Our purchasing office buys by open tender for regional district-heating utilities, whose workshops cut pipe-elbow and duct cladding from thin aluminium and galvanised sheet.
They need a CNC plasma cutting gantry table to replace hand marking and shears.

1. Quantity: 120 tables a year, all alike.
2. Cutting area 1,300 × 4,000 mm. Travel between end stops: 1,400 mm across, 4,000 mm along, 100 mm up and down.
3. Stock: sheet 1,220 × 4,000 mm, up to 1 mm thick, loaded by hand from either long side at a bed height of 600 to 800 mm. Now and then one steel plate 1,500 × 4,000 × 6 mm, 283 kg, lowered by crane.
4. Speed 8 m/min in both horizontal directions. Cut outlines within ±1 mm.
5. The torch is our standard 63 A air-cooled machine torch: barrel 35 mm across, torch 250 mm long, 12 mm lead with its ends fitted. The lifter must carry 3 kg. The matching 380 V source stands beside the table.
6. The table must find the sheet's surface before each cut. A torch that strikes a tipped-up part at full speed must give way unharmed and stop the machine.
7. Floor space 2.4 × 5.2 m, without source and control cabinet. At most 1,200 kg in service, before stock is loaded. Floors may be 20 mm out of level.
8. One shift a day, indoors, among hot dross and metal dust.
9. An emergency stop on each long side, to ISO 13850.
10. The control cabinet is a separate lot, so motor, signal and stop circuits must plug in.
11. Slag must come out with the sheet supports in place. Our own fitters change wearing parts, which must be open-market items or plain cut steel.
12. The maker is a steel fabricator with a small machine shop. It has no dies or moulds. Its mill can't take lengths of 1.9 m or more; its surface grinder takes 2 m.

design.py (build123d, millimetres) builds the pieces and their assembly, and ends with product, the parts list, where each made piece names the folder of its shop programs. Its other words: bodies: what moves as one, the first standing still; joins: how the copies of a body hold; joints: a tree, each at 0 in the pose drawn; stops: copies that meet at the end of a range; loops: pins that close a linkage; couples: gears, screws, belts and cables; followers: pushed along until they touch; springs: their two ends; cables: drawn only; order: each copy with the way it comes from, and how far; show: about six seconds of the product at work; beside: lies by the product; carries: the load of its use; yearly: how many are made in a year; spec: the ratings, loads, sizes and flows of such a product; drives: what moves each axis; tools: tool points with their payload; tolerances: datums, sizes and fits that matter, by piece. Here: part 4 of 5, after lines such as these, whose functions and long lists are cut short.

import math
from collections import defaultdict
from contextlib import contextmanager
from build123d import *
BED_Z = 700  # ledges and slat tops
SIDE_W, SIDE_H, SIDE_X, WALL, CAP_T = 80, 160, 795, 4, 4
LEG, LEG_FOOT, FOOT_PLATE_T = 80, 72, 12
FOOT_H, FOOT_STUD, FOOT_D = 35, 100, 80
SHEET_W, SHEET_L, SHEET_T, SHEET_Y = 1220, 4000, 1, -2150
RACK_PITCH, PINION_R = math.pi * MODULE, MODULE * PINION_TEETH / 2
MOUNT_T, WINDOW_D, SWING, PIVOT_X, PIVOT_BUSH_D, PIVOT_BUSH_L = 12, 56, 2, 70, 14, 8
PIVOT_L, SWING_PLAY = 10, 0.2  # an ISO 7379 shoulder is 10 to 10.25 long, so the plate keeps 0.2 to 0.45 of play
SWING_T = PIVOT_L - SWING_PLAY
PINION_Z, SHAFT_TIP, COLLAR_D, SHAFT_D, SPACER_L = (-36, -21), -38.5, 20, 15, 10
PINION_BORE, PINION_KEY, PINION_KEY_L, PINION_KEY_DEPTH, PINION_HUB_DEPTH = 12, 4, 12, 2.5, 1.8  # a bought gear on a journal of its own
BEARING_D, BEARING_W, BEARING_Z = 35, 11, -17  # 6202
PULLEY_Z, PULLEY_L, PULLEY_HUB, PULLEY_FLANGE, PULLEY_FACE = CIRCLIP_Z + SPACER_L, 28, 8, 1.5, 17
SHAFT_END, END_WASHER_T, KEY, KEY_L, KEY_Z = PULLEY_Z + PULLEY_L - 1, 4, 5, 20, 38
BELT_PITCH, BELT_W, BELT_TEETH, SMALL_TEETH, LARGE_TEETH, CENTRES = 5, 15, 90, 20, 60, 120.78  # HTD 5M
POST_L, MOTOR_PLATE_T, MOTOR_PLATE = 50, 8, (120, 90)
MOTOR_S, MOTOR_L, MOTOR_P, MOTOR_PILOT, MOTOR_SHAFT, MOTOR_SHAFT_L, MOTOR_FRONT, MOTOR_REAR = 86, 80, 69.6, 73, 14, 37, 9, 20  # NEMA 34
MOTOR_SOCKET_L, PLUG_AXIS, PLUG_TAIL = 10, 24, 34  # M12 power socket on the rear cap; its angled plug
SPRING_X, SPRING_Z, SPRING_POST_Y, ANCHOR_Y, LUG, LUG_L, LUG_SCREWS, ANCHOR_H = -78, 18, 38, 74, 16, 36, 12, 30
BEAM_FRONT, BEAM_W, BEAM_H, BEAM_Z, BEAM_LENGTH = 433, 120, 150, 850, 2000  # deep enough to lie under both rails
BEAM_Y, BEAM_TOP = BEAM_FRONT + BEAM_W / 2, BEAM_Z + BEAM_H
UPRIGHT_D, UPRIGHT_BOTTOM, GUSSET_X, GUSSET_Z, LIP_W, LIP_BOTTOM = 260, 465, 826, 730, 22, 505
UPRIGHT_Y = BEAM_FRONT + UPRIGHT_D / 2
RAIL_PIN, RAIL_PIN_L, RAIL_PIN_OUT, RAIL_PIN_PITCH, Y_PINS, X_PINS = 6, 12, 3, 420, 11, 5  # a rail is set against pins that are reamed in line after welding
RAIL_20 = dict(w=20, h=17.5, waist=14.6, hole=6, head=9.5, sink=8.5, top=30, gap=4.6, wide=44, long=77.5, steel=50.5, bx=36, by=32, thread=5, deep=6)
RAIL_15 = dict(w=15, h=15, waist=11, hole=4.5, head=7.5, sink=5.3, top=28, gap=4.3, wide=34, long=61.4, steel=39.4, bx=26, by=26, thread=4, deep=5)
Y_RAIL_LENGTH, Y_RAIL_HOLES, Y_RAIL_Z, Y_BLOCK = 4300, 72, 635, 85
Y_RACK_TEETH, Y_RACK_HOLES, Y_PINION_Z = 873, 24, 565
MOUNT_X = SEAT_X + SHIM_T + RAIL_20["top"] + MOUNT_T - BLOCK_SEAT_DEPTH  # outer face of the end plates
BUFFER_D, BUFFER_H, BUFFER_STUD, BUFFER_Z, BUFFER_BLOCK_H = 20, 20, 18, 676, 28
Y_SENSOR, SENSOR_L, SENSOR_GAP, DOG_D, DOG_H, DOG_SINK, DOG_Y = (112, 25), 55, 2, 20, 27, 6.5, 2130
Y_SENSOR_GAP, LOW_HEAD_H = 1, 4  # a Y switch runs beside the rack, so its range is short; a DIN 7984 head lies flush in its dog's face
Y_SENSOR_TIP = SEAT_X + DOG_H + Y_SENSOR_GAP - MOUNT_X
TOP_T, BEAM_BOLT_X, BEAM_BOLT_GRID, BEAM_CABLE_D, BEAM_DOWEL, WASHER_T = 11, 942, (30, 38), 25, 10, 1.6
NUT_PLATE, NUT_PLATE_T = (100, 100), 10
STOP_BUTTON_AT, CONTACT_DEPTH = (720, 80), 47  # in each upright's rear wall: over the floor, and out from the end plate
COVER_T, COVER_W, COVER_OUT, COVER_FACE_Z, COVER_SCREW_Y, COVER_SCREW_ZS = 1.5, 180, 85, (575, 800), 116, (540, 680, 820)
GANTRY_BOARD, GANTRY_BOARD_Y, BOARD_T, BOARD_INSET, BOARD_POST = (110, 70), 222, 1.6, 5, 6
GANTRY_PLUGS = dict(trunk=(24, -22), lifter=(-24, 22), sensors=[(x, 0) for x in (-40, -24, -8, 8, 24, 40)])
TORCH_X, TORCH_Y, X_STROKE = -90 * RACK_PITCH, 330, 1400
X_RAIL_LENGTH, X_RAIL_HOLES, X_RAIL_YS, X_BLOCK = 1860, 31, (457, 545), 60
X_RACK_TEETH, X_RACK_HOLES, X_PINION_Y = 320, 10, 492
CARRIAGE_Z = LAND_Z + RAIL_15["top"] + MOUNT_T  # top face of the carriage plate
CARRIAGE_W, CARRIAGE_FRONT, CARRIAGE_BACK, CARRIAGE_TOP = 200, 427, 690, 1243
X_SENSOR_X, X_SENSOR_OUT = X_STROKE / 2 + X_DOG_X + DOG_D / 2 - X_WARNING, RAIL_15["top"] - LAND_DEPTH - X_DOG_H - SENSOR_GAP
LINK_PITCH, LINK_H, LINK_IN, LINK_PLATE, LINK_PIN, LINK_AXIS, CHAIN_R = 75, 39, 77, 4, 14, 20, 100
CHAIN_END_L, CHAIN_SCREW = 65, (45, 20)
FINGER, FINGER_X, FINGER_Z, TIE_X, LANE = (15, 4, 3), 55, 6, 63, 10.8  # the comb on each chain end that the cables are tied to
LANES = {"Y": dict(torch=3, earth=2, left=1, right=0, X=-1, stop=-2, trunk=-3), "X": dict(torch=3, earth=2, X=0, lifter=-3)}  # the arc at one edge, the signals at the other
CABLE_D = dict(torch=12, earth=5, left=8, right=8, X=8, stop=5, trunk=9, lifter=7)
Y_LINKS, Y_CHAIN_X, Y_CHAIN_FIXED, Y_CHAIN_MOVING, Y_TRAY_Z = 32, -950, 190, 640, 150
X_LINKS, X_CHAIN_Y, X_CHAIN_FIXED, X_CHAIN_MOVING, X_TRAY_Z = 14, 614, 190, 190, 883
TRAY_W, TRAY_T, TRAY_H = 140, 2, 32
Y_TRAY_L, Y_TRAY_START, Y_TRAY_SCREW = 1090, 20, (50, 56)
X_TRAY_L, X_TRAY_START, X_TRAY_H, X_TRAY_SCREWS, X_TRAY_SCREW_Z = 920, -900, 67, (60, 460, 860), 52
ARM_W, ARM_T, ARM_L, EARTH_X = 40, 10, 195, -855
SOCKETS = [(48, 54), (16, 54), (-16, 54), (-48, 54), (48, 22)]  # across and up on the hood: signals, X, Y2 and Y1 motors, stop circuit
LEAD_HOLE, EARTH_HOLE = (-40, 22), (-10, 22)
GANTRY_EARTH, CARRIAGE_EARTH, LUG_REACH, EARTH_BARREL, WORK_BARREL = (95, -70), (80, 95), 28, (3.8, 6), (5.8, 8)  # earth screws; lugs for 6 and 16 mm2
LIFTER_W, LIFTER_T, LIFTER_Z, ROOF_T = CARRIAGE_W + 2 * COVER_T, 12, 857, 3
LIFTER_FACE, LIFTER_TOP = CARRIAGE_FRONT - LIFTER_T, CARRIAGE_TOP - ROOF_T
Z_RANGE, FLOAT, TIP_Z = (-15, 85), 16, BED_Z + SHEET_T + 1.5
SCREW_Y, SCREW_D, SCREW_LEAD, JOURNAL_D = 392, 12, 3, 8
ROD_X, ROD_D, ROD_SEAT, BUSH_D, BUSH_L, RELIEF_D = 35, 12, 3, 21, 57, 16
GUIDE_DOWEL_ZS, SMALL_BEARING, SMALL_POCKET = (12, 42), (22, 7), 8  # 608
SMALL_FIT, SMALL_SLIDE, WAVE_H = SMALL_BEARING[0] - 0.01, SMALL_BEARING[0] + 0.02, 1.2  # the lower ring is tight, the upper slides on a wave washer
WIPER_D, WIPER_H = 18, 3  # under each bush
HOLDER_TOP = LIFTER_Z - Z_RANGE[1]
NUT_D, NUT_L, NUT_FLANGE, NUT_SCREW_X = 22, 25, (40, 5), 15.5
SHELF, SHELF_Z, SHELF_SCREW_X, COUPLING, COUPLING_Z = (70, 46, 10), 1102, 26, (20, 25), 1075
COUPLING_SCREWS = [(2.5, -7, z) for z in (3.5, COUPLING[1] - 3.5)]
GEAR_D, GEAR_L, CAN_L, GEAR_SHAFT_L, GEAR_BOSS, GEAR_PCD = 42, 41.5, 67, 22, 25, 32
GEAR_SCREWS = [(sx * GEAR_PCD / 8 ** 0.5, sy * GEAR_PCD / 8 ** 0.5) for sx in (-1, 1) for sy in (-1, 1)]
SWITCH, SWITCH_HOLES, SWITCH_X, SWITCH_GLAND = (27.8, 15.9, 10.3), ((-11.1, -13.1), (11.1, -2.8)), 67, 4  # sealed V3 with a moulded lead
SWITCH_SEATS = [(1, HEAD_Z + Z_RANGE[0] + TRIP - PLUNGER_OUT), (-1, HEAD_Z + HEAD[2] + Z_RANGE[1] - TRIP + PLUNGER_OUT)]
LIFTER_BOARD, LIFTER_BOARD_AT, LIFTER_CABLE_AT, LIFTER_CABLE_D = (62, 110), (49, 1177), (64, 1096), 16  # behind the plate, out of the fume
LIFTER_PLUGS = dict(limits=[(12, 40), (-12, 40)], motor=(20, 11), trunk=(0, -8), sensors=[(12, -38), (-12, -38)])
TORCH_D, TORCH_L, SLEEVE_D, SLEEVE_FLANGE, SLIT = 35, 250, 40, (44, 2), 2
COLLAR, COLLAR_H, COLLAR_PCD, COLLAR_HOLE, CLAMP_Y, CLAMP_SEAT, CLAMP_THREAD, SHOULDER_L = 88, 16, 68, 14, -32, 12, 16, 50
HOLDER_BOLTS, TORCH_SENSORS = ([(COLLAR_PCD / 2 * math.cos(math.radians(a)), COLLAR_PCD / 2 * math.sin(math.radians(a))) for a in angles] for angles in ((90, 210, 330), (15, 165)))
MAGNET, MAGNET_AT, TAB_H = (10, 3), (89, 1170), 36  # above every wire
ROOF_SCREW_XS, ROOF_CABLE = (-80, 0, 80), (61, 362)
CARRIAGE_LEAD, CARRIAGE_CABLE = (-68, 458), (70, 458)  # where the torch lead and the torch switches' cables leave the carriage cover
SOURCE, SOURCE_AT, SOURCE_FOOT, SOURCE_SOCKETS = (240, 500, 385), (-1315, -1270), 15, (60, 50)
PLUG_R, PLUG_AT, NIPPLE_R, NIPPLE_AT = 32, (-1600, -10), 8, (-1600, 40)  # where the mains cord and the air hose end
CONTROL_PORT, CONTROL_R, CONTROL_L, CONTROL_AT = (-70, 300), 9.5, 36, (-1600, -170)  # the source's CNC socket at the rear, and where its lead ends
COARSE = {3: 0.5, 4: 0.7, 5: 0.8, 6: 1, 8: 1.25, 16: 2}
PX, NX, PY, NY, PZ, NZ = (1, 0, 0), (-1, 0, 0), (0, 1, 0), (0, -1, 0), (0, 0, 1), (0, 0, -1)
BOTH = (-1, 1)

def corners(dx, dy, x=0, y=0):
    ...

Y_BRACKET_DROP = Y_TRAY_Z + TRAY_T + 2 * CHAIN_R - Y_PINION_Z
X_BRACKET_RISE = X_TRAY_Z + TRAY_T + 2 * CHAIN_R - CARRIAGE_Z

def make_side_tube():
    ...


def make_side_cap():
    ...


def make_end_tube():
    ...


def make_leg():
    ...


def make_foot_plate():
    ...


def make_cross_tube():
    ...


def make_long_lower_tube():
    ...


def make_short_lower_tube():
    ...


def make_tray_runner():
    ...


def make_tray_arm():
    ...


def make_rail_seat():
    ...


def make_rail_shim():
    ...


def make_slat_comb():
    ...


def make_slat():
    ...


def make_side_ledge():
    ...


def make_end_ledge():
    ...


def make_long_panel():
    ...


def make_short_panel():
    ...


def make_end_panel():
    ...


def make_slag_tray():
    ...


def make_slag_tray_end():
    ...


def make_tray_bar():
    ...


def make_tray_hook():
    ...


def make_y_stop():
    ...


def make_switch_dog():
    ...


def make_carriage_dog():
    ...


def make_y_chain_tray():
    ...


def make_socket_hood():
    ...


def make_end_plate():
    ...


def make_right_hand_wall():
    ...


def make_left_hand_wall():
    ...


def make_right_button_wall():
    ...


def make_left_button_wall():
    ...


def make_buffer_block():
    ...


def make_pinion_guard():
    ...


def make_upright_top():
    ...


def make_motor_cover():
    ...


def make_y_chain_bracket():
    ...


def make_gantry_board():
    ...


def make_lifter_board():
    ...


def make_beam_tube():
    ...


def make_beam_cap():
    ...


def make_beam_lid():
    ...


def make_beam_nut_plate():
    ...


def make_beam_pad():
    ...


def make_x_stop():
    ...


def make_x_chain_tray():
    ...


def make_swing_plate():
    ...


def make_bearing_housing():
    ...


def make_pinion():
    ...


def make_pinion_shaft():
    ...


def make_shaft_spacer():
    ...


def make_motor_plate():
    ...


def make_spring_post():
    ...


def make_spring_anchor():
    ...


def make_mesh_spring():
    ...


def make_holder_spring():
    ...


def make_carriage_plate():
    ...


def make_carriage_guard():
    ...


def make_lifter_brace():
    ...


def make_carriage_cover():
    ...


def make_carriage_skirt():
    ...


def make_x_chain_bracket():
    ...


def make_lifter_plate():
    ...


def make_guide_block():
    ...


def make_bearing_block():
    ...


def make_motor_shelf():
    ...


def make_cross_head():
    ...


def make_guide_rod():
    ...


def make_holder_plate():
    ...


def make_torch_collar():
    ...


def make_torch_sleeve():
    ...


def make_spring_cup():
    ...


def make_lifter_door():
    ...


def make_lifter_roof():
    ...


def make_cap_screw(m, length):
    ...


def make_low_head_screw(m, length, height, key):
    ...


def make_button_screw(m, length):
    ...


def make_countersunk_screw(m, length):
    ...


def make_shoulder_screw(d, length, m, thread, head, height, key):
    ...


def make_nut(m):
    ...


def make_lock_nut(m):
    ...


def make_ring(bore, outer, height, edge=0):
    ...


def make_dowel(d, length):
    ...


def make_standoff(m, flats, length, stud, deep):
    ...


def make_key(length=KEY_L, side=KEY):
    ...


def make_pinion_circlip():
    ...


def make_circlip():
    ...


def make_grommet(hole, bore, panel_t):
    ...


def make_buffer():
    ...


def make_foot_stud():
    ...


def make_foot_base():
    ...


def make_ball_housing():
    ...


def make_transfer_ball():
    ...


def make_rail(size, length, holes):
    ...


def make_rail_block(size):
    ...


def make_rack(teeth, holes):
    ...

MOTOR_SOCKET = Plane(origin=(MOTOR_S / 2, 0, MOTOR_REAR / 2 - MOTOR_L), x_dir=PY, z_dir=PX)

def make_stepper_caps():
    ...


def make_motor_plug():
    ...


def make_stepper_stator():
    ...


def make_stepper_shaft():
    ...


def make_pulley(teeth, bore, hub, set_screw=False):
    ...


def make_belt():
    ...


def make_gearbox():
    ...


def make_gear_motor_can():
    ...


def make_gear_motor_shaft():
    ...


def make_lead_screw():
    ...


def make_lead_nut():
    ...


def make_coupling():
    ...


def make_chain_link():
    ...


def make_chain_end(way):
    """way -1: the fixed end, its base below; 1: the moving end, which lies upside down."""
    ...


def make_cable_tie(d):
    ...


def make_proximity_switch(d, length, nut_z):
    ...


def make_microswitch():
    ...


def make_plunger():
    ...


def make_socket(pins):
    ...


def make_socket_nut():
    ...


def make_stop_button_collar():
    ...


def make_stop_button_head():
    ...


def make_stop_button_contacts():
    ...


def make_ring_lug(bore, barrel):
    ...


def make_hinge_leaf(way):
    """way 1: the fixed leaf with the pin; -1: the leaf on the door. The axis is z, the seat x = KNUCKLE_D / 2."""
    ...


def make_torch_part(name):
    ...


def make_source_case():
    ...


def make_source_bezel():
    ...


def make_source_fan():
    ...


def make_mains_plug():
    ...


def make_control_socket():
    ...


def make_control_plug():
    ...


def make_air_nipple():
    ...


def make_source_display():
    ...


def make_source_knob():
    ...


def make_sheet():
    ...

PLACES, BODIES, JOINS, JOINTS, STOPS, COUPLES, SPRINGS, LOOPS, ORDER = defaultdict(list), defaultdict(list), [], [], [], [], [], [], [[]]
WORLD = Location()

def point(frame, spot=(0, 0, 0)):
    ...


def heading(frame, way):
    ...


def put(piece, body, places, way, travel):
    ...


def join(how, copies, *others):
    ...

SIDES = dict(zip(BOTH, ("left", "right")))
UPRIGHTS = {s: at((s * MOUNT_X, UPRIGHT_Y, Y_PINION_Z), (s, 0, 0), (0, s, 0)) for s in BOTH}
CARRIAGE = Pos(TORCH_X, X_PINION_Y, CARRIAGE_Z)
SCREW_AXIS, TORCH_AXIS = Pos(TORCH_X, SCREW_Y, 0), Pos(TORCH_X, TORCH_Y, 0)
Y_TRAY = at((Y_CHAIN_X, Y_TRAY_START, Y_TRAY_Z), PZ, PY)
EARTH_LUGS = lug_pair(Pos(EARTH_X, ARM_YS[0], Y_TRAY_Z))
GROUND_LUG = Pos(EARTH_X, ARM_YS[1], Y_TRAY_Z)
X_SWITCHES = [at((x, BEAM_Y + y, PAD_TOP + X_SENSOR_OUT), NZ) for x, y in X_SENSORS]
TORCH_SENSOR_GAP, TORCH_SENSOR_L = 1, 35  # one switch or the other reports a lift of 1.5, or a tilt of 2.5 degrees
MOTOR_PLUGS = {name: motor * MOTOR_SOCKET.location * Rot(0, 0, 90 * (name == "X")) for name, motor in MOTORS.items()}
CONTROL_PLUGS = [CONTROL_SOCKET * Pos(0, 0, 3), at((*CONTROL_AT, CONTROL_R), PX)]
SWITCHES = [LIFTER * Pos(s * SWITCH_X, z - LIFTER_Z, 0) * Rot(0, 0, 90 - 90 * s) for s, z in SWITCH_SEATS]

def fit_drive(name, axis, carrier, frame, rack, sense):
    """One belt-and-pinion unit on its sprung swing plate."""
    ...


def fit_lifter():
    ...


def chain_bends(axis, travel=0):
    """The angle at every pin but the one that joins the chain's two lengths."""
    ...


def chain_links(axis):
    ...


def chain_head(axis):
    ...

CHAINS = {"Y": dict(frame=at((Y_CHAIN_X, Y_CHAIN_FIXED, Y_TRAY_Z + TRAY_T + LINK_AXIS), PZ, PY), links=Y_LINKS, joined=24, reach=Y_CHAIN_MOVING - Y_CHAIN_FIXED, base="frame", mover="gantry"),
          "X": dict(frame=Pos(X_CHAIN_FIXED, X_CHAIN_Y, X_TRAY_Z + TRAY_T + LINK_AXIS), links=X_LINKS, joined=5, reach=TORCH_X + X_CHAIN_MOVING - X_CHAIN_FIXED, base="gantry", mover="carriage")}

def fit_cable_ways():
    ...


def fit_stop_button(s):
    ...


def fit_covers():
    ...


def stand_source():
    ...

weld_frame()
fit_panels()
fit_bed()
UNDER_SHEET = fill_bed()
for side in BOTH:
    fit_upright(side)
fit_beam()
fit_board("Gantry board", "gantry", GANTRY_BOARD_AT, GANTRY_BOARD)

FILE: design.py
for number, side in enumerate(BOTH, 1):
    put("Y limit switch", "gantry", [UPRIGHTS[side] * Pos(e * Y_SENSOR[0], Y_SENSOR[1], Y_SENSOR_TIP) for e in BOTH], (side, 0, 0), 25)
    fit_stop_button(side)
    fit_drive(SIDES[side], "Y", "gantry", UPRIGHTS[side], f"Y rack-{number}", side)
fit_drive("X", "X", "carriage", CARRIAGE, "X rack-1", 1)
fit_lifter()
fit_cable_ways()
fit_covers()
join("rests", put("Sheet", "frame", [Pos(0, SHEET_Y, BED_Z)], NY, 4300), *UNDER_SHEET)
SOURCE_PARTS = stand_source()
STOPS += [{"joint": "Z", "at": Z_RANGE[0], "between": ["Lead nut-1", "Guide block-1"]}, {"joint": "Z", "at": Z_RANGE[1], "between": ["Holder plate-1", "Guide block-1"]},
          {"joint": "float", "at": 0, "between": ["Torch collar-1", "Holder plate-1"]}, {"joint": "float", "at": FLOAT, "between": ["Spring cup-1", "Holder screw-1"]}]
COUPLES.append({"follows": "screw", "drive": "Z", "ratio": -360 / SCREW_LEAD, "between": ["Lead screw-1", "Lead nut-1"], "unit": True})


# ---- Cables. Contacts go into the boards' plugs after threading
CABLES = []
Y_LANES, X_LANES = ({name: lane * LANE for name, lane in LANES[axis].items()} for axis in "YX")
RISERS = dict(torch=100, earth=95, left=72, right=80, X=68, stop=50, trunk=85)  # where each cable climbs the left upright
CROSSINGS = dict(torch=(200, 80), earth=(200, 66), X=(160, 47), lifter=(244, 50))  # height and stand-off at which it crosses over the motor


def route(body, frame, r, *spots):
    """Straight runs between the spots, with bends of radius r."""
    spots = [Vector(point(frame, spot)) for spot in spots]
    ways = [(b - a).normalized() for a, b in zip(spots, spots[1:])]
    marks = [(spots[0], ways[0])]
    for spot, a, b in zip(spots[1:], ways, ways[1:]):
        lead = r * math.tan(math.radians(a.get_angle(b)) / 2)
        marks += [(spot - a * lead, a), (spot + b * lead, b)]
    return [[body, [round(v, 2) for v in spot], [round(v, 4) for v in way]] for spot, way in marks + [(spots[-1], ways[-1])]]


def mark(body, frame, spot, way):
    return [[body, point(frame, spot), heading(frame, way)]]


def sag(name):
    """How far under the chain's axis a cable lies where it is tied."""
    return FINGER_Z - CABLE_D[name] / 2


def in_chain(axis, name):
    chain, lane = CHAINS[axis], LANES[axis][name] * LANE
    links = [mark(body, frame, (LINK_PITCH / 2, lane, 0), PX)[0] for body, frame in chain_links(axis)]
    return mark(chain["base"], chain["frame"], (-TIE_X, lane, -sag(name)), PX) + links + mark(chain["mover"], chain_head(axis), (CHAIN_SCREW[0], lane, sag(name)), PX)


def cable(d, colour, *runs):
    CABLES.append({"d": d, "finish": f"{colour} rubber", "through": [spot for run in runs for spot in run]})


def from_socket(k):
    return mark("frame", Y_TRAY, (8.5 - TRAY_T, -SOCKETS[k][0], SOCKETS[k][1]), PX)


def into_plug(name, frame, run):
    """The last two spots of a motor's cable, in the frame of its drive."""
    return [point(frame.inverse() * MOTOR_PLUGS[name], (PLUG_TAIL + x, 0, PLUG_AXIS)) for x in (run, 0)]


def up_left(lane, r, *spots):
    """Out of the Y chain and up the left upright."""
    y, z = Y_BRACKET_DROP + LINK_AXIS - sag(lane), Y_LANES[lane] - Y_CHAIN_X - MOUNT_X
    return in_chain("Y", lane) + route("gantry", UPRIGHTS[-1], r, (10, y, z), (RISERS[lane], y, z), *spots)

def to_x_tray(lane):
    x, y, (over, z) = UPRIGHT_Y - X_CHAIN_Y - X_LANES[lane], X_TRAY_Z + TRAY_T + LINK_AXIS - Y_PINION_Z, CROSSINGS[lane]
    return (x, over, z), (x, y, z), (x, y, 0)


def over_motor(lane):
    return (RISERS[lane], *CROSSINGS[lane]), *to_x_tray(lane)


def along_x(lane, r, *spots):
    """Along the X tray, through the chain and into the carriage."""
    lying = [mark("gantry", WORLD, (x, X_CHAIN_Y + X_LANES[lane], X_TRAY_Z + TRAY_T + CABLE_D[lane] / 2 + 0.5), PX)[0] for x in (X_TRAY_START + 160, 0)]
    return lying + in_chain("X", lane) + route("carriage", CARRIAGE, r, (X_CHAIN_MOVING - CHAIN_END_L, *in_carriage(lane)), *spots)


def in_carriage(lane):
    return X_CHAIN_Y + X_LANES[lane] - X_PINION_Y, X_BRACKET_RISE + LINK_AXIS - sag(lane)


def lay_power():
    left, right, (sx, sy), (apart, high) = UPRIGHTS[-1], UPRIGHTS[1], SOURCE_AT, SOURCE_SOCKETS
    front, beam, slot = sy - SOURCE[1] / 2 - 14, BEAM_Z + 42, (CARRIAGE_LEAD[0], CARRIAGE_LEAD[1] - X_PINION_Y)
    (y, z), lead = in_carriage("torch"), Y_CHAIN_X + LEAD_HOLE[0]
    cable(CABLE_D["torch"], "black",  # torch lead: arc, pilot wire and air
          route("frame", WORLD, 60, (sx + apart, front, high), (sx + apart, front - 90, high), (sx + 170, front - 170, 6.5), (sx + 290, front - 60, 6.5), (sx + 220, -700, 6.5),
                (lead, -330, 6.5), (lead, -110, Y_TRAY_Z + LEAD_HOLE[1]), (lead, Y_TRAY_START + 20, Y_TRAY_Z + LEAD_HOLE[1])),
          up_left("torch", 45, *over_motor("torch")),
          along_x("torch", 40, (80, y, z), (80, y, 165), (*slot, 165), (*slot, 215)),
          mark("carriage", WORLD, (-560, 468, 1326), (-1, 0, 0.45)), mark("carriage", WORLD, (-618, 415, 1342), NY), mark("torch", WORLD, (-520, 345, 1332), (0.95, -0.2, -0.15)),
          route("torch", TORCH_AXIS, 0, (0, 0, CARRIAGE_TOP + 10), (0, 0, TIP_Z + TORCH_L)))
    cable(8, "red",  # work lead
          route("frame", WORLD, 40, (sx, front, high), (sx, front - 120, high), (sx + 150, front - 330, 4.5), (sx + 400, front - 160, 4.5), (sx + 290, -600, 4.5), (-900, -100, 4.5),
                (EARTH_X, 190, 4.5), (EARTH_X, 190, Y_TRAY_Z + 5.5), point(EARTH_LUGS[1], (0, -LUG_REACH, WORK_BARREL[1] / 2))))
    earth, (ex, ey), lug = Y_CHAIN_X + EARTH_HOLE[0], GANTRY_EARTH, EARTH_BARREL[1] / 2
    cable(CABLE_D["earth"], "green", route("frame", WORLD, 20, point(EARTH_LUGS[0], (0, -LUG_REACH, lug)), (EARTH_X, -30, Y_TRAY_Z + lug), (earth, -30, Y_TRAY_Z + EARTH_HOLE[1]),
                            (earth, Y_TRAY_START + 20, Y_TRAY_Z + EARTH_HOLE[1])), up_left("earth", 20, (ex, ey - 80, lug), (ex, ey - LUG_REACH, lug)))
    (y, z), (cx, cy) = in_carriage("earth"), CARRIAGE_EARTH
    cable(CABLE_D["earth"], "green", route("gantry", left, 20, (ex, ey + LUG_REACH, lug + 1.5), (ex, ey + 50, lug + 1.5), (ex, 60, CROSSINGS["earth"][1]), *over_motor("earth")),
          along_x("earth", 17, (cx, y, z), (cx, y + 4, lug), (cx, cy + LUG_REACH, lug)))
    cable(CABLE_D["left"], "black", from_socket(3), up_left("left", 26, (RISERS["left"], -10, 70), *into_plug("left", left, 25)))
    hole = (UPRIGHT_Y - BEAM_Y, BEAM_BOLT_X - MOUNT_X)
    cable(CABLE_D["right"], "black", from_socket(2), up_left("right", 26, (RISERS["right"], 150, hole[1] + 6), (hole[0], 205, hole[1]), (hole[0], beam - Y_PINION_Z, hole[1]), (hole[0], beam - Y_PINION_Z, 0)),
          route("gantry", right, 26, (-hole[0], beam - Y_PINION_Z, 0), (-hole[0], beam - Y_PINION_Z, hole[1]), (-hole[0], 230, hole[1]), *into_plug("right", right, 25)))
    (y, z), (_, tail) = in_carriage("X"), into_plug("X", CARRIAGE, 0)
    cable(CABLE_D["X"], "black", from_socket(1), up_left("X", 28, *over_motor("X")), along_x("X", 28, (*tail[:2], z), tail))


def lay_supply():
    (sx, sy), (apart, high) = SOURCE_AT, SOURCE_SOCKETS
    rear = sy + SOURCE[1] / 2 + 14
    cable(14, "black", route("frame", WORLD, 60, (sx, rear, high), (sx, rear + 60, high), (sx, rear + 260, 7.5), (-1170, -340, 7.5), (-1420, -110, 7.5),  # mains cord
                             (PLUG_AT[0] + 70, PLUG_AT[1], PLUG_R), (*PLUG_AT, PLUG_R)))
    cable(10, "black", route("frame", WORLD, 60, (sx + apart, rear, high), (sx + apart, rear + 60, high), (sx + apart, rear + 260, 5.5), (-1150, -335, 5.5),  # air hose
                             (NIPPLE_AT[0] + 70, NIPPLE_AT[1], 5.5), (*NIPPLE_AT, NIPPLE_R)))
    cable(CABLE_D["earth"], "green", route("frame", WORLD, 20, (sx - apart, rear, high), (sx - apart, rear + 50, high), (sx - apart, rear + 110, 3), (-1172, -837, 3), (-1120, -780, 3),
                                           (-1120, 700, 3), (EARTH_X, 940, 3), (EARTH_X, 940, Y_TRAY_Z + 3), point(GROUND_LUG, (0, -LUG_REACH, 3))))  # protective earth
    start, end = (point(plug, (0, 0, CONTROL_L)) for plug in CONTROL_PLUGS)
    cable(7, "grey", route("frame", WORLD, 40, start, (start[0], rear + 90, start[2]), (start[0], rear + 200, 4), (-1400, -330, 4), (end[0] + 90, end[1], 4), end))  # control lead


def lay_gantry_signals():
    left, right, hole = UPRIGHTS[-1], UPRIGHTS[1], (UPRIGHT_Y - BEAM_Y, BEAM_BOLT_X - MOUNT_X)
    cable(CABLE_D["trunk"], "grey", from_socket(0), up_left("trunk", 29, (RISERS["trunk"], GANTRY_BOARD_Y + GANTRY_PLUGS["trunk"][1], 38), *to_gantry_board(GANTRY_PLUGS["trunk"], 38)))
    plugs, rear = list(GANTRY_PLUGS["sensors"]), Y_SENSOR_TIP + SENSOR_L
    from_y_switch = lambda e, z=56: [(e * Y_SENSOR[0], Y_SENSOR[1], rear), (e * Y_SENSOR[0], Y_SENSOR[1], 58), (e * Y_SENSOR[0], GANTRY_BOARD_Y, z)]
    for e, spot, z in zip(BOTH, (plugs.pop(0), plugs.pop()), (56, 28)):
        cable(4, "black", route("gantry", left, 14, *from_y_switch(e, z), *to_gantry_board(spot, z)))
    for k, (spot, across, out) in enumerate(zip(plugs, (1, -1, 1, -1), (14, 8, -8, -14))):  # four switches by way of the beam
        u, w, level, e = hole[0] + 5.5 * across, hole[1] + math.copysign(5.5, out), BEAM_Z + 60 + math.copysign(8, out), BOTH[k % 2]
        y = level - Y_PINION_Z
        if k < 2:
            back = point(X_SWITCHES[k], (0, 0, SENSOR_L))
            start = route("gantry", WORLD, 14, back, (*back[:2], level), (back[0] - 60, UPRIGHT_Y - u, level))
        else:
            start = route("gantry", right, 14, *from_y_switch(e), (-u, GANTRY_BOARD_Y + 15, w), (-u, y, w), (-u, y, 0))
        cable(4, "black", start, route("gantry", left, 14, (u, y, w - 16), (u, y, w), (u, GANTRY_BOARD_Y + 40, w), (u, GANTRY_BOARD_Y, hole[1] + out), *to_gantry_board(spot, hole[1] + out)))
    x, y, z = UPRIGHT_D / 2 - CONTACT_DEPTH, STOP_BUTTON_AT[0] - Y_PINION_Z, STOP_BUTTON_AT[1]
    cable(CABLE_D["stop"], "yellow", from_socket(4), up_left("stop", 15, (RISERS["stop"], -70, 60), (17 - x, -70, z), (17 - x, y - 10, z), (-x, y - 10, z)))
    u, level = hole[0] - 7, BEAM_Z + 60 - Y_PINION_Z
    cable(CABLE_D["stop"], "yellow", route("gantry", left, 15, (-x, y + 12, z), (20 - x, y + 12, z), (-30, y + 27, 100), (u - 28, 235, 100), (u - 1, 258, hole[1]), (u, level, hole[1]), (u, level, 0)),
          route("gantry", right, 15, (-u, level, 0), (-u, level, hole[1]), (-u, 258, hole[1]), (0, 210, z), (x - 17, 210, z), (x - 17, y, z), (x, y, z)))


def to_gantry_board(spot, z):
    return [(spot[0], GANTRY_BOARD_Y + spot[1], height) for height in (z, BOARD_POST + BOARD_T)]


def to_lifter_board(spot, y):
    return [(LIFTER_BOARD_AT[0] + spot[0], depth, LIFTER_BOARD_AT[1] - spot[1]) for depth in (y, CARRIAGE_FRONT + BOARD_POST + BOARD_T)]


def lay_lifter_signals():
    inside, (y, z), (hx, hz) = Pos(TORCH_X, 0, 0), in_carriage("lifter"), LIFTER_CABLE_AT
    last = [(u, v - X_PINION_Y, w - CARRIAGE_Z) for u, v, w in to_lifter_board(LIFTER_PLUGS["trunk"], 500)]
    cable(CABLE_D["lifter"], "black", route("gantry", UPRIGHTS[-1], 24, *to_gantry_board(GANTRY_PLUGS["lifter"], 50)[::-1], *to_x_tray("lifter")[1:]),
          along_x("lifter", 24, (78, y, z), (78, 50, z), *last))
    terminals, (mx, my) = SHELF_Z + SHELF[2] + GEAR_L + CAN_L + 3.5, LIFTER_PLUGS["motor"]
    for s, colour in zip(BOTH, ("blue", "red")):
        x, y, z = hx + 1.2 * s, 378 + 2 * s, hz + 4
        cable(2, colour, route("carriage", inside, 7, (s * 14, SCREW_Y - 2.4, terminals), (s * 14, y, terminals + 3), (x, y, terminals + 3), (x, y, z), (x, 448, z), (76 + 1.2 * s, 462, z + 20),
                               *to_lifter_board((mx + 2 * s, my), 462)))
    for frame, (s, _), spot in zip(SWITCHES, SWITCH_SEATS, LIFTER_PLUGS["limits"]):
        x, y, z = point(Pos(-TORCH_X, 0, 0) * frame, (0, -SWITCH[1] - SWITCH_GLAND, SWITCH[2] / 2))
        u, v = hx + 2.7 * s, hz - 1.5
        way = [(x, y, z - 18), (76, 378, z - 18), (76, 378, v - 30), (u, 385, v)] if s > 0 else [(x, y, v - 8), (10, y, v - 8), (u, 392, v)]
        cable(5, "grey", route("carriage", inside, 16, (x, y, z), *way, (u, 456, v), *to_lifter_board(spot, 462)))
    for (x, y), spot, e in zip(TORCH_SENSORS, LIFTER_PLUGS["sensors"], (1, -1)):  # the bow under the roof takes up the stroke
        (rx, ry), (cx, cy) = ROOF_CABLE, CARRIAGE_CABLE
        cable(3, "black", route("torch", TORCH_AXIS, 0, (x, y, HOLDER_TOP + TORCH_SENSOR_GAP + TORCH_SENSOR_L), (x, y, 1060)),
              mark("carriage", inside, (rx - 25 + 10 * e, ry - 10 + 3 * e, 1190), (0.5, 0.15, 0.85)),
              route("carriage", inside, 0, (rx + 1.6 * e, ry, LIFTER_TOP - 10), (rx + 1.6 * e, ry, CARRIAGE_TOP + 20)), mark("carriage", inside, (100 + 1.6 * e, (ry + cy) / 2, 1360), PY),
              route("carriage", inside, 10, (cx + 1.6 * e, cy, CARRIAGE_TOP + 20), (cx + 1.6 * e, cy, CARRIAGE_TOP - 12), *to_lifter_board(spot, cy)))


lay_power()
lay_supply()
lay_gantry_signals()
lay_lifter_signals()


def show_steps():
    steps, now = [], dict(X=0, Y=0, Z=0)
    drawn = {axis: chain_bends(axis) for axis in CHAINS}

    def go(seconds, **goal):
        start, count = dict(now), max(1, math.ceil(max(abs(goal[a] - now[a]) for a in goal) / LINK_PITCH))
        for k in range(1, count + 1):
            now.update({a: round(start[a] + (goal[a] - start[a]) * k / count, 1) for a in goal})
            links = {f"{a} link {n}": round(bend - rest, 4) for a in CHAINS if a in goal for n, (bend, rest) in enumerate(zip(chain_bends(a, now[a]), drawn[a]), 1)}
            steps.append({"move": {**now, **links}, "seconds": round(seconds / count, 3), "steady": True})

    go(0.5, Z=60)
    go(0.8, X=100, Y=-450)
    go(0.5, Z=0)
    for s in BOTH:
        for k in range(1, 11):  # the blank is 700 long; its edges are cosine curves
            turn = (k if s < 0 else 10 - k) / 10
            go(0.15, X=100 + 700 * turn, Y=-510 - s * (130 - 70 * math.cos(2 * math.pi * turn)))
        go(0.25, Y=-510 + s * 60)
    go(0.5, Z=60)
    return steps


# ---- Pieces
BLUE, PALE, BLACK = "#4668b0 paint", "#b9c4e2 paint", "black paint"
STEEL, SHEET_STEEL, FREE_CUTTING, ALUMINIUM, BRASS = "mild steel S235", "steel DC01", "free-cutting steel 11SMnPb30", "aluminium 6061-T6", "brass C360"
MADE = [(STEEL, BLUE, ["Side tube", "Side cap", "End tube", "Leg", "Foot plate", "Cross tube", "Long lower tube", "Short lower tube", "Tray runner", "Tray arm", "Side ledge", "End ledge"]),
        (STEEL, "dark grey paint", ["Rail seat", "Beam pad"]),
        (STEEL, "#8a6c58 steel", ["Slat comb", "Slat"]),
        (STEEL, PALE, ["End plate", "Right-hand wall", "Left-hand wall", "Right button wall", "Left button wall", "Upright top", "Buffer block",
                       "Beam tube", "Beam cap", "Beam nut plate", "Lifter roof"]),
        (STEEL, BLACK, ["Y stop", "X stop", "Y chain bracket", "X chain bracket", "Tray hook", "Tray bar"]),
        (FREE_CUTTING, "blackened steel", ["Switch dog", "Carriage dog", "Shaft spacer"]),
        (STEEL, "zinc steel", ["Motor plate", "Spring post", "Spring anchor", "Holder plate"]),
        (SHEET_STEEL, "steel", ["Rail shim"]),
        (SHEET_STEEL, BLUE, ["Long panel", "Short panel", "End panel"]),
        (SHEET_STEEL, BLACK, ["Slag tray", "Slag tray end", "Y chain tray", "X chain tray", "Socket hood"]),
        (SHEET_STEEL, PALE, ["Motor cover", "Carriage cover", "Carriage skirt", "Lifter door", "Beam lid", "Pinion guard", "Carriage guard"]),
        (ALUMINIUM, "aluminium", ["Swing plate", "Bearing housing", "Carriage plate", "Lifter brace", "Lifter plate", "Guide block", "Bearing block", "Motor shelf", "Cross head", "Torch collar"]),
        (BRASS, "brass", ["Spring cup"]),
        ("alloy steel 42CrMo4", "steel", ["Pinion shaft"]),
        ("hardened shaft steel", "chrome", ["Guide rod"]),
        ("spring steel", "steel", ["Mesh spring", "Holder spring"]),
        ("phenolic laminate", "brown plastic", ["Torch sleeve"]),
        ("FR4", "green plastic", ["Gantry board", "Lifter board"])]
PIECES = {name: {"folder": name.lower().replace(" ", "_").replace("-", "_"), "material": material, "finish": finish} for material, finish, names in MADE for name in names}
STANDARDS = {"Screw": "ISO4762", "Button screw": "ISO7380", "Countersunk screw": "ISO10642", "Set screw": "ISO4026", "Nut": "ISO4032", "Lock nut": "ISO10511", "Washer": "ISO7089", "Dowel": "ISO2338"}
for name in PLACES:
    kind, _, size = name.rpartition(" ")
    if kind in STANDARDS:
        PIECES[name] = {"bought": f"{STANDARDS[kind]} {size}"}


def thread(male, d, start, end, pitch=None):
    return {"male": male, "d": d, "pitch": pitch or COARSE[d], "from": list(start), "to": list(end)}


def buy(name, bought, material, finish, grams, *threads, **more):
    PIECES[name] = {"bought": bought, "material": material, "finish": finish, "grams": round(grams, 1), **({"threads": list(threads)} if threads else {}), **more}


PIECES["Spring post"]["threads"] = [thread(False, 6, (0, LUG / 2, SPRING_Z - SWING_T), (0, -LUG / 2, SPRING_Z - SWING_T))]
PIECES["Foot plate"]["threads"] = [thread(False, 16, (0, 0, 0), (0, 0, FOOT_PLATE_T))]
PIECES["Foot nut"] = {"bought": "ISO4032 M16"}
PIECES["Door magnet"] = {"bought": "MAGNET 10x3"}
PIECES.update({f"Bearing {size} {ring} ring": {"bought": f"BEARING {size}"} for size in (6202, 608) for ring in ("inner", "outer")})
for axis, size, length, rating, rail_grams, block_grams in (("Y", RAIL_20, Y_RAIL_LENGTH, 17.8, 2.21, 300), ("X", RAIL_15, X_RAIL_LENGTH, 11.4, 1.45, 180)):
    guide = f"profile rail and carriage {size['w']}, standard, {length} long, {rating} kN"
    buy(f"{axis} rail", guide, "bearing steel 100Cr6", "steel", rail_grams * length)
    buy(f"{axis} block", guide, "bearing steel 100Cr6", "steel", block_grams,
        *[thread(False, size["thread"], (x, y, size["top"]), (x, y, size["top"] - size["deep"])) for x, y in corners(size["bx"] / 2, size["by"] / 2)])
for axis, teeth in (("Y", Y_RACK_TEETH), ("X", X_RACK_TEETH)):  # a Y rack is three butted lengths and a Y rail two, each drawn as one
    buy(f"{axis} rack", f"spur rack module 1.5, 20 x 20, {teeth} teeth, drilled", "steel C45", "blackened steel", 2.85 * teeth * RACK_PITCH)
STEPPER = "NEMA stepper motor 34, 86 x 80, keyed shaft 14, 4.5 N m, with M12 power socket"
buy("Stepper caps", STEPPER, "aluminium A380", "aluminium", 375, thread(True, 12, *[point(MOTOR_SOCKET.location, (0, 0, z)) for z in (0, MOTOR_SOCKET_L)], 1))
buy("Stepper stator", STEPPER, "electrical steel M400-50A", BLACK, 1877)
buy("Stepper shaft", STEPPER, "steel C45", "steel", 48)
buy("Motor plug", "angled M12 power plug, T-coded, 4 pins, 63 V 12 A, for 8 mm cable", "PA6-GF30", "black plastic", 20, thread(False, 12, (0, 0, 2), (0, 0, MOTOR_SOCKET_L), 1))
buy("Belt", "timing belt round-tooth 5 mm, 15 wide, endless, 450 long, 90 teeth", "rubber", "black rubber", 23, flexible=True)
buy("Large pulley", "timing pulley HTD 5M, 60 teeth, 15 mm belt, bore 15, keyway", ALUMINIUM, "aluminium", 405)
buy("Small pulley", "timing pulley HTD 5M, 20 teeth, 15 mm belt, bore 14, keyway", ALUMINIUM, "aluminium", 40, thread(False, 4, (0, 13, PULLEY_HUB / 2), (0, MOTOR_SHAFT / 2, PULLEY_HUB / 2)))
buy("Key", "parallel key DIN6885 A 5 x 5 x 20, steel C45", "steel C45", "steel", 3.7)
buy("Pinion", "spur gear module 1.5, 20 teeth, 15 wide, without hub, bore 12 H7 with keyway 4", "steel C45", "steel", 68)
buy("Pinion key", "parallel key DIN6885 A 4 x 4 x 12, steel C45", "steel C45", "steel", 1.4)
buy("Pinion circlip", "shaft circlip DIN 471 12 x 1, groove 11.5 x 1.1", "spring steel", "blackened steel", 0.5, flexible=True)
buy("Circlip", "bore circlip DIN 472 35 x 1.5, groove 37 x 1.6", "spring steel", "blackened steel", 3.5, flexible=True)
buy("Wave washer", "preload wave washer for a 22 mm bearing bore, 1.2 high at 30 N, 2.1 free", "spring steel", "steel", 0.3)
buy("Pivot bush", "sintered bronze bush 10 x 14 x 8", "sintered bronze", "bronze", 4)
buy("Low-head screw M6x30", "low-head socket cap screw DIN 7984 M6 x 30, 8.8", "steel C45", "blackened steel", 7.5, thread(True, 6, (0, 0, 0), (0, 0, -30)))
buy("Pivot screw", "shoulder screw 10 x 10, M8, ISO 7379, 12.9", "alloy steel 42CrMo4", "blackened steel", 21, thread(True, 8, (0, 0, 0), (0, 0, -13)))
buy("Holder screw", "shoulder screw 6 x 50, M5, 12.9", "alloy steel 42CrMo4", "blackened steel", 15, thread(True, 5, (0, 0, 0), (0, 0, -9.5)))
buy("Pulley washer", "thick shaft-end washer M6, 25 x 4, zinc steel", STEEL, "zinc steel", 14.4)
buy("Spring washer", "large or penny washer ISO7093 M6, 18 x 1.6, zinc steel", STEEL, "zinc steel", 2.8)
buy("Motor post", "male-female hexagon standoff M6 x 50 + 8, 10 across flats, steel", FREE_CUTTING, "zinc steel", 33,
    thread(True, 6, (0, 0, 0), (0, 0, -8)), thread(False, 6, (0, 0, POST_L), (0, 0, POST_L - 12)))
buy("Board post", "brass board pillar M3, 6 high, stud 6, tapped 5 deep", BRASS, "brass", 1.4,
    thread(True, 3, (0, 0, 0), (0, 0, -6)), thread(False, 3, (0, 0, BOARD_POST), (0, 0, 1)))
buy("Foot stud", "levelling foot M16 x 100, base 80, 800 kg", STEEL, "zinc steel", 216, thread(True, 16, (0, 0, 0), (0, 0, FOOT_STUD)))
buy("Foot base", "levelling foot M16 x 100, base 80, 800 kg", "PA6-GF30", "black plastic", 30)
buy("Buffer", "stud buffer 20 x 20, M6 x 18, 70 Shore A", "rubber", "black rubber", 14, thread(True, 6, (0, 0, 0), (0, 0, -BUFFER_STUD)))
buy("Ball transfer", "flanged ball transfer unit, 19 ball, 25 kg", SHEET_STEEL, "zinc steel", 55)
buy("Transfer ball", "flanged ball transfer unit, 19 ball, 25 kg", "bearing steel 100Cr6", "chrome", 28)
buy("Ball bush", "linear ball bush 12 x 21 x 57, long, 657 N", "bearing steel 100Cr6", "steel", 80)
buy("Rod wiper", "sealing ring 12 x 18 x 3 with wiper lip, steel-backed", "rubber FKM", "black rubber", 1)
GEAR_MOTOR_NAME = "42 mm DC motor with planetary gearbox 14:1, 24 V 2.8 A, 420 rpm, 0.8 N m"
buy("Gearbox", GEAR_MOTOR_NAME, "steel C45", "steel", 290, *[thread(False, 4, (x, y, 0), (x, y, -8)) for x, y in GEAR_SCREWS])
buy("Gear motor can", GEAR_MOTOR_NAME, SHEET_STEEL, "zinc steel", 340)
buy("Gear motor shaft", GEAR_MOTOR_NAME, "steel C45", "steel", 12)
LEAD_SET = "lead screw set Tr12 x 3, ends turned to 8, with flanged bronze nut"
buy("Lead screw", LEAD_SET, "stainless steel 304", "stainless steel", 115)
buy("Lead nut", LEAD_SET, "phosphor bronze", "bronze", 85, *[thread(False, 4, (s * NUT_SCREW_X, 0, 0), (s * NUT_SCREW_X, 0, -NUT_FLANGE[1])) for s in BOTH])
buy("Coupling", "beam coupling 20 x 25, clamping bores 8 and 8, 2 N m", "aluminium 7075-T6", "aluminium", 17,
    *[thread(False, 3, (-0.5, y, z), (-7, y, z)) for _, y, z in COUPLING_SCREWS])
buy("Chain link", "drag chain 32 x 77 inside, pitch 75, radius 100", "PA6-GF30", "black plastic", 105)
buy("Chain fixed end", "end bracket with holes and tie comb, for drag chain 32 x 77", "PA6-GF30", "black plastic", 60)
buy("Chain moving end", "end bracket with pins and tie comb, for drag chain 32 x 77", "PA6-GF30", "black plastic", 60)
for d in sorted(set(CABLE_D.values())):
    buy(f"Cable tie {d}", f"cable tie 2.5 x 100, nylon, 80 N, closed on {d} mm", "PA66", "black plastic", 0.2, flexible=True)
for name, reach in (("Y limit switch", "flush, 2 mm"), ("X limit switch", "4 mm")):
    buy(name, f"inductive proximity switch M12 x 1, {reach}, NPN NC, 24 V", BRASS, "nickel", 35, thread(True, 12, (0, 0, 0), (0, 0, SENSOR_L), 1))
buy("Torch switch", "inductive proximity switch M8 x 1, 2 mm, NPN, 24 V", BRASS, "nickel", 14, thread(True, 8, (0, 0, 0), (0, 0, TORCH_SENSOR_L), 1))
MICROSWITCH = "sealed V3 limit switch IP67, changeover, overtravel plunger 7 mm, moulded three-core lead, 10 A"
buy("Microswitch", MICROSWITCH, "PBT-GF30", "black plastic", 6)
buy("Switch plunger", MICROSWITCH, "acetal (POM)", "red plastic", 0.1)
for pins, amps in ((4, 10), (5, 7), (12, 5)):
    buy(f"Socket {pins}-pin", f"keyed circular panel socket GX20, {pins} pins, {amps} A", "zinc", "nickel", 16, thread(True, 20, (0, 0, 0), (0, 0, 13), 1))
buy("Socket nut", "panel nut M20 x 1, 23 across flats", BRASS, "nickel", 3, thread(False, 20, (0, 0, TRAY_T), (0, 0, TRAY_T + 2.5), 1))
STOP_BUTTON = "latching mushroom stop button for a 22.3 hole, with two NC contact blocks, 24 V 3 A"
buy("Stop button collar", STOP_BUTTON, "PA6-GF30", "yellow plastic", 14, thread(True, 22, (0, 0, 0), (0, 0, -18), 1.5))
buy("Stop button head", STOP_BUTTON, "PC", "red plastic", 14)
buy("Stop button contacts", STOP_BUTTON, "PA6-GF30", "black plastic", 30, thread(False, 22, (0, 0, -WALL), (0, 0, -19), 1.5))
buy("Earth lug", "crimp ring lug M8, 6 mm2", "copper", "tin", 5)
buy("Work lug", "crimp ring lug M8, 16 mm2", "copper", "tin", 8)
GROMMETS = {"Grommet 12": (12, 8, TRAY_T), "Grommet 25": (25, 19, TRAY_T), "Grommet 40": (40, 32, COVER_T), "Grommet 12 in 1.5": (12, 8, COVER_T),
            "Grommet 12 in 3": (12, 8, ROOF_T), "Grommet 40 in 3": (40, 32, ROOF_T), "Grommet 16 in 12": (LIFTER_CABLE_D, 13, LIFTER_T), "Grommet 25 in 14": (BEAM_CABLE_D, 21, WALL + NUT_PLATE_T)}
for name, (hole, bore, panel_t) in GROMMETS.items():
    buy(name, f"slit push-in cable grommet with tapered barb, hole {hole}, bore {bore}, wall {panel_t}", "rubber", "black rubber", hole / 12, flexible=True)
for name in ("Fixed leaf", "Door leaf"):
    buy(name, "cabinet hinge 44 x 30, four holes 4.5", "zinc", BLACK, 14)
TORCH = "machine plasma torch, 35 barrel, 63 A, air cooled"
for name, material, finish, grams in (("Torch body", "phenolic laminate", "black plastic", 440), ("Electrode", "copper", "copper", 8), ("Swirl ring", "PPS-GF40", "white plastic", 3),
                                      ("Nozzle", "copper", "copper", 9), ("Retaining cap", BRASS, "brass", 50), ("Shield", "copper", "copper", 10)):
    buy(name, TORCH, material, finish, grams)
INVERTER = "air plasma inverter 63 A, 380 V three-phase, 9.5 kW, with its 120 mm fan and a CNC socket with 50:1 arc-voltage divider"
for name, material, finish, grams in (("Source case", SHEET_STEEL, "#44525e paint", 6000), ("Source bezel", "ABS", "black plastic", 900), ("Source fan", "PBT-GF30", "black plastic", 320),
                                      ("Source display", "acrylic", "red plastic", 5), ("Source knob", "ABS", "grey plastic", 10), ("Source lamp", "PC", "green plastic", 1)):
    buy(name, INVERTER, material, finish, grams)
buy("Source socket", INVERTER, "zinc", "nickel", 10, thread(True, 16, (0, 0, 2), (0, 0, 8), 1))
buy("Control plug", "keyed circular cable plug GX16, 7 contacts, 5 A", "zinc", "nickel", 18, thread(False, 16, (0, 0, 0), (0, 0, 5), 1))
buy("Mains plug", "industrial plug IEC 60309, 5 poles, 400 V 32 A", "PA66", "red plastic", 260)
buy("Air nipple", "quick-coupling nipple for 10 mm air hose", BRASS, "nickel", 28)
buy("Sheet", "aluminium sheet 1220 x 4000 x 1, part cut", "aluminium 3003-H14", "aluminium", 11400, prop=True)


def copies(name, piece):
    return [spot * piece for spot in PLACES[name]]


if __name__ == "__main__":
    assembly = Compound(children=[
        *copies("Side tube", make_side_tube()),  # Side tube
        *copies("End tube", make_end_tube()),  # End tube
        *copies("Cross tube", make_cross_tube()),  # Cross tube
        *copies("Side cap", make_side_cap()),  # Side cap
        *copies("Leg", make_leg()),  # Leg
        *copies("Foot plate", make_foot_plate()),  # Foot plate
        *copies("Long lower tube", make_long_lower_tube()),  # Long lower tube
        *copies("Short lower tube", make_short_lower_tube()),  # Short lower tube
        *copies("Rail seat", make_rail_seat()),  # Rail seat
        *copies("Tray runner", make_tray_runner()),  # Tray runner
        *copies("Tray arm", make_tray_arm()),  # Tray arm
        *copies("Slat comb", make_slat_comb()),  # Slat comb
        *copies("Foot nut", make_nut(16)),  # Foot nut
        *copies("Foot stud", make_foot_stud()),  # Foot stud
        *copies("Foot base", make_foot_base()),  # Foot base
        *copies("Long panel", make_long_panel()),  # Long panel
        *copies("Short panel", make_short_panel()),  # Short panel
        *copies("End panel", make_end_panel()),  # End panel
        *copies("Stop button collar", make_stop_button_collar()),  # Stop button collar
        *copies("Stop button head", make_stop_button_head()),  # Stop button head
        *copies("Stop button contacts", make_stop_button_contacts()),  # Stop button contacts
        *copies("Side ledge", make_side_ledge()),  # Side ledge
        *copies("End ledge", make_end_ledge()),  # End ledge
        *copies("Ball transfer", make_ball_housing()),  # Ball transfer
        *copies("Transfer ball", make_transfer_ball()),  # Transfer ball
        *copies("Slag tray", make_slag_tray()),  # Slag tray
        *copies("Slag tray end", make_slag_tray_end()),  # Slag tray end
        *copies("Tray bar", make_tray_bar()),  # Tray bar
        *copies("Tray hook", make_tray_hook()),  # Tray hook
        *copies("Slat", make_slat()),  # Slat
        *copies("Rail shim", make_rail_shim()),  # Rail shim
        *copies("Y rail", make_rail(RAIL_20, Y_RAIL_LENGTH, Y_RAIL_HOLES)),  # Y rail
        *copies("Y rack", make_rack(Y_RACK_TEETH, Y_RACK_HOLES)),  # Y rack
        *copies("Switch dog", make_switch_dog()),  # Switch dog
        *copies("Y block", make_rail_block(RAIL_20)),  # Y block
        *copies("End plate", make_end_plate()),  # End plate
        *copies("Left-hand wall", make_left_hand_wall()),  # Left-hand wall
        *copies("Right-hand wall", make_right_hand_wall()),  # Right-hand wall
        *copies("Left button wall", make_left_button_wall()),  # Left button wall
        *copies("Right button wall", make_right_button_wall()),  # Right button wall
        *copies("Upright top", make_upright_top()),  # Upright top
        *copies("Buffer block", make_buffer_block()),  # Buffer block
        *copies("Pinion guard", make_pinion_guard()),  # Pinion guard
        *copies("Y stop", make_y_stop()),  # Y stop
        *copies("Buffer", make_buffer()),  # Buffer
        *copies("Beam tube", make_beam_tube()),  # Beam tube
        *copies("Beam nut plate", make_beam_nut_plate()),  # Beam nut plate
        *copies("Beam cap", make_beam_cap()),  # Beam cap
        *copies("Beam pad", make_beam_pad()),  # Beam pad
        *copies("Grommet 25 in 14", make_grommet(*GROMMETS["Grommet 25 in 14"])),  # Grommet 25 in 14
        *copies("X rail", make_rail(RAIL_15, X_RAIL_LENGTH, X_RAIL_HOLES)),  # X rail
        *copies("X rack", make_rack(X_RACK_TEETH, X_RACK_HOLES)),  # X rack
        *copies("X block", make_rail_block(RAIL_15)),  # X block
        *copies("Carriage plate", make_carriage_plate()),  # Carriage plate
        *copies("Lifter brace", make_lifter_brace()),  # Lifter brace
        *copies("Carriage dog", make_carriage_dog()),  # Carriage dog
        *copies("Carriage guard", make_carriage_guard()),  # Carriage guard
        *copies("X stop", make_x_stop()),  # X stop
        *copies("X limit switch", make_proximity_switch(12, SENSOR_L, X_SENSOR_OUT - 4)),  # X limit switch
        *copies("Board post", make_standoff(3, 5.5, BOARD_POST, 6, 5)),  # Board post
        *copies("Gantry board", make_gantry_board()),  # Gantry board
        *copies("Y limit switch", make_proximity_switch(12, SENSOR_L, -Y_SENSOR_TIP)),  # Y limit switch
        *copies("Spring anchor", make_spring_anchor()),  # Spring anchor
        *copies("Swing plate", make_swing_plate()),  # Swing plate
        *copies("Pivot bush", make_ring(10.03, PIVOT_BUSH_D + 0.04, PIVOT_BUSH_L, 0.3)),  # Pivot bush
        *copies("Bearing housing", make_bearing_housing()),  # Bearing housing
        *copies("Bearing 6202 outer ring", make_ring(21.8, BEARING_D, BEARING_W, 0.3)),  # Bearing 6202 outer ring
        *copies("Bearing 6202 inner ring", make_ring(SHAFT_D, 21.4, BEARING_W, 0.3)),  # Bearing 6202 inner ring
        *copies("Pinion shaft", make_pinion_shaft()),  # Pinion shaft
        *copies("Pinion key", make_key(PINION_KEY_L, PINION_KEY)),  # Pinion key
        *copies("Pinion", make_pinion()),  # Pinion
        *copies("Pinion circlip", make_pinion_circlip()),  # Pinion circlip
        *copies("Shaft spacer", make_shaft_spacer()),  # Shaft spacer
        *copies("Circlip", make_circlip()),  # Circlip
        *copies("Key", make_key()),  # Key
        *copies("Large pulley", make_pulley(LARGE_TEETH, SHAFT_D, 50)),  # Large pulley
        *copies("Pulley washer", make_ring(6.4, 25, END_WASHER_T)),  # Pulley washer
        *copies("Spring post", make_spring_post()),  # Spring post
        *copies("Motor post", make_standoff(6, 10, POST_L, 8, 12)),  # Motor post
        *copies("Stepper caps", make_stepper_caps()),  # Stepper caps
        *copies("Stepper stator", make_stepper_stator()),  # Stepper stator
        *copies("Stepper shaft", make_stepper_shaft()),  # Stepper shaft
        *copies("Motor plate", make_motor_plate()),  # Motor plate
        *copies("Small pulley", make_pulley(SMALL_TEETH, MOTOR_SHAFT, 26, set_screw=True)),  # Small pulley
        *copies("Belt", make_belt()),  # Belt
        *copies("Pivot screw", make_shoulder_screw(10, PIVOT_L, 8, 13, 16, 7, 5)),  # Pivot screw
        *copies("Mesh spring", make_mesh_spring()),  # Mesh spring
        *copies("Spring washer", make_ring(6.4, 18, WASHER_T)),  # Spring washer
        *copies("Motor plug", make_motor_plug()),  # Motor plug
        *copies("Lifter plate", make_lifter_plate()),  # Lifter plate
        *copies("Guide block", make_guide_block()),  # Guide block

        *copies("Ball bush", make_ring(ROD_D + 0.02, BUSH_D, BUSH_L, 0.5)),  # Ball bush
        *copies("Rod wiper", make_ring(ROD_D, WIPER_D, WIPER_H)),  # Rod wiper
        *copies("Bearing 608 outer ring", make_ring(12.9, *SMALL_BEARING, 0.3)),  # Bearing 608 outer ring
        *copies("Bearing 608 inner ring", make_ring(JOURNAL_D, 12.5, SMALL_BEARING[1], 0.3)),  # Bearing 608 inner ring
        *copies("Lead screw", make_lead_screw()),  # Lead screw
        *copies("Lead nut", make_lead_nut()),  # Lead nut
        *copies("Guide rod", make_guide_rod()),  # Guide rod
        *copies("Cross head", make_cross_head()),  # Cross head
        *copies("Bearing block", make_bearing_block()),  # Bearing block
        *copies("Wave washer", make_ring(17.8, 21.6, WAVE_H)),  # Wave washer
        *copies("Coupling", make_coupling()),  # Coupling
        *copies("Motor shelf", make_motor_shelf()),  # Motor shelf
        *copies("Gearbox", make_gearbox()),  # Gearbox
        *copies("Gear motor can", make_gear_motor_can()),  # Gear motor can
        *copies("Gear motor shaft", make_gear_motor_shaft()),  # Gear motor shaft
        *copies("Holder plate", make_holder_plate()),  # Holder plate
        *copies("Torch collar", make_torch_collar()),  # Torch collar
        *copies("Spring cup", make_spring_cup()),  # Spring cup
        *copies("Holder spring", make_holder_spring()),  # Holder spring
        *copies("Holder screw", make_shoulder_screw(6, SHOULDER_L, 5, 9.5, 10, 4.5, 3)),  # Holder screw
        *copies("Torch switch", make_proximity_switch(8, TORCH_SENSOR_L, COLLAR_H - TORCH_SENSOR_GAP)),  # Torch switch
        *copies("Torch sleeve", make_torch_sleeve()),  # Torch sleeve
        *copies("Torch body", make_torch_part("Torch body")),  # Torch body
        *copies("Electrode", make_torch_part("Electrode")),  # Electrode
        *copies("Swirl ring", make_torch_part("Swirl ring")),  # Swirl ring
        *copies("Nozzle", make_torch_part("Nozzle")),  # Nozzle
        *copies("Retaining cap", make_torch_part("Retaining cap")),  # Retaining cap
        *copies("Shield", make_torch_part("Shield")),  # Shield
        *copies("Microswitch", make_microswitch()),  # Microswitch
        *copies("Switch plunger", make_plunger()),  # Switch plunger
        *copies("Lifter board", make_lifter_board()),  # Lifter board
        *copies("Grommet 16 in 12", make_grommet(*GROMMETS["Grommet 16 in 12"])),  # Grommet 16 in 12
        *copies("Door magnet", make_ring(0, *MAGNET)),  # Door magnet
        *copies("Y chain tray", make_y_chain_tray()),  # Y chain tray
        *copies("X chain tray", make_x_chain_tray()),  # X chain tray
        *copies("Socket hood", make_socket_hood()),  # Socket hood
        *copies("Socket 12-pin", make_socket(12)),  # Socket 12-pin
        *copies("Socket 4-pin", make_socket(4)),  # Socket 4-pin
        *copies("Socket 5-pin", make_socket(5)),  # Socket 5-pin
        *copies("Socket nut", make_socket_nut()),  # Socket nut
        *copies("Grommet 25", make_grommet(*GROMMETS["Grommet 25"])),  # Grommet 25
        *copies("Grommet 12", make_grommet(*GROMMETS["Grommet 12"])),  # Grommet 12
        *copies("Earth lug", make_ring_lug(*EARTH_BARREL)),  # Earth lug
        *copies("Work lug", make_ring_lug(*WORK_BARREL)),  # Work lug
        *copies("Y chain bracket", make_y_chain_bracket()),  # Y chain bracket
        *copies("X chain bracket", make_x_chain_bracket()),  # X chain bracket
        *copies("Chain fixed end", make_chain_end(-1)),  # Chain fixed end
        *copies("Cable tie 12", make_cable_tie(12)),  # Cable tie 12
        *copies("Cable tie 5", make_cable_tie(5)),  # Cable tie 5
        *copies("Cable tie 8", make_cable_tie(8)),  # Cable tie 8
        *copies("Cable tie 9", make_cable_tie(9)),  # Cable tie 9
        *copies("Chain moving end", make_chain_end(1)),  # Chain moving end
        *copies("Chain link", make_chain_link()),  # Chain link
        *copies("Cable tie 7", make_cable_tie(7)),  # Cable tie 7
        *copies("Carriage cover", make_carriage_cover()),  # Carriage cover
        *copies("Carriage skirt", make_carriage_skirt()),  # Carriage skirt
        *copies("Grommet 40", make_grommet(*GROMMETS["Grommet 40"])),  # Grommet 40
        *copies("Grommet 12 in 1.5", make_grommet(*GROMMETS["Grommet 12 in 1.5"])),  # Grommet 12 in 1.5
        *copies("Lifter roof", make_lifter_roof()),  # Lifter roof
        *copies("Grommet 40 in 3", make_grommet(*GROMMETS["Grommet 40 in 3"])),  # Grommet 40 in 3
        *copies("Grommet 12 in 3", make_grommet(*GROMMETS["Grommet 12 in 3"])),  # Grommet 12 in 3
        *copies("Lifter door", make_lifter_door()),  # Lifter door
        *copies("Fixed leaf", make_hinge_leaf(1)),  # Fixed leaf
        *copies("Door leaf", make_hinge_leaf(-1)),  # Door leaf
        *copies("Motor cover", make_motor_cover()),  # Motor cover
        *copies("Beam lid", make_beam_lid()),  # Beam lid
        *copies("Sheet", make_sheet()),  # Sheet
        *copies("Source case", make_source_case()),  # Source case
        *copies("Source bezel", make_source_bezel()),  # Source bezel
        *copies("Source display", make_source_display()),  # Source display
        *copies("Source knob", make_source_knob()),  # Source knob
        *copies("Source lamp", make_ring(0, 8, 4, 1)),  # Source lamp
        *copies("Source fan", make_source_fan()),  # Source fan
        *copies("Source socket", make_control_socket()),  # Source socket
        *copies("Control plug", make_control_plug()),  # Control plug
        *copies("Mains plug", make_mains_plug()),  # Mains plug
        *copies("Air nipple", make_air_nipple()),  # Air nipple
        *copies("Button screw M4x8", make_button_screw(4, 8)),  # Button screw M4x8
        *copies("Button screw M4x10", make_button_screw(4, 10)),  # Button screw M4x10
        *copies("Button screw M4x12", make_button_screw(4, 12)),  # Button screw M4x12
        *copies("Button screw M4x16", make_button_screw(4, 16)),  # Button screw M4x16
        *copies("Button screw M5x10", make_button_screw(5, 10)),  # Button screw M5x10
        *copies("Button screw M6x20", make_button_screw(6, 20)),  # Button screw M6x20
        *copies("Countersunk screw M4x10", make_countersunk_screw(4, 10)),  # Countersunk screw M4x10
        *copies("Countersunk screw M4x12", make_countersunk_screw(4, 12)),  # Countersunk screw M4x12
        *copies("Countersunk screw M4x16", make_countersunk_screw(4, 16)),  # Countersunk screw M4x16
        *copies("Dowel 4x20", make_dowel(4, 20)),  # Dowel 4x20
        *copies("Dowel 6x12", make_dowel(RAIL_PIN, RAIL_PIN_L)),  # Dowel 6x12
        *copies("Dowel 10x24", make_dowel(BEAM_DOWEL, 24)),  # Dowel 10x24
        *copies("Lock nut M4", make_lock_nut(4)),  # Lock nut M4
        *copies("Low-head screw M6x30", make_low_head_screw(6, 30, LOW_HEAD_H, 4)),  # Low-head screw M6x30
        *copies("Nut M6", make_nut(6)),  # Nut M6
        *copies("Screw M3x6", make_cap_screw(3, 6)),  # Screw M3x6
        *copies("Screw M3x8", make_cap_screw(3, 8)),  # Screw M3x8
        *copies("Screw M3x16", make_cap_screw(3, 16)),  # Screw M3x16
        *copies("Screw M4x12", make_cap_screw(4, 12)),  # Screw M4x12
        *copies("Screw M4x16", make_cap_screw(4, 16)),  # Screw M4x16
        *copies("Screw M4x20", make_cap_screw(4, 20)),  # Screw M4x20
        *copies("Screw M5x10", make_cap_screw(5, 10)),  # Screw M5x10
        *copies("Screw M5x12", make_cap_screw(5, 12)),  # Screw M5x12
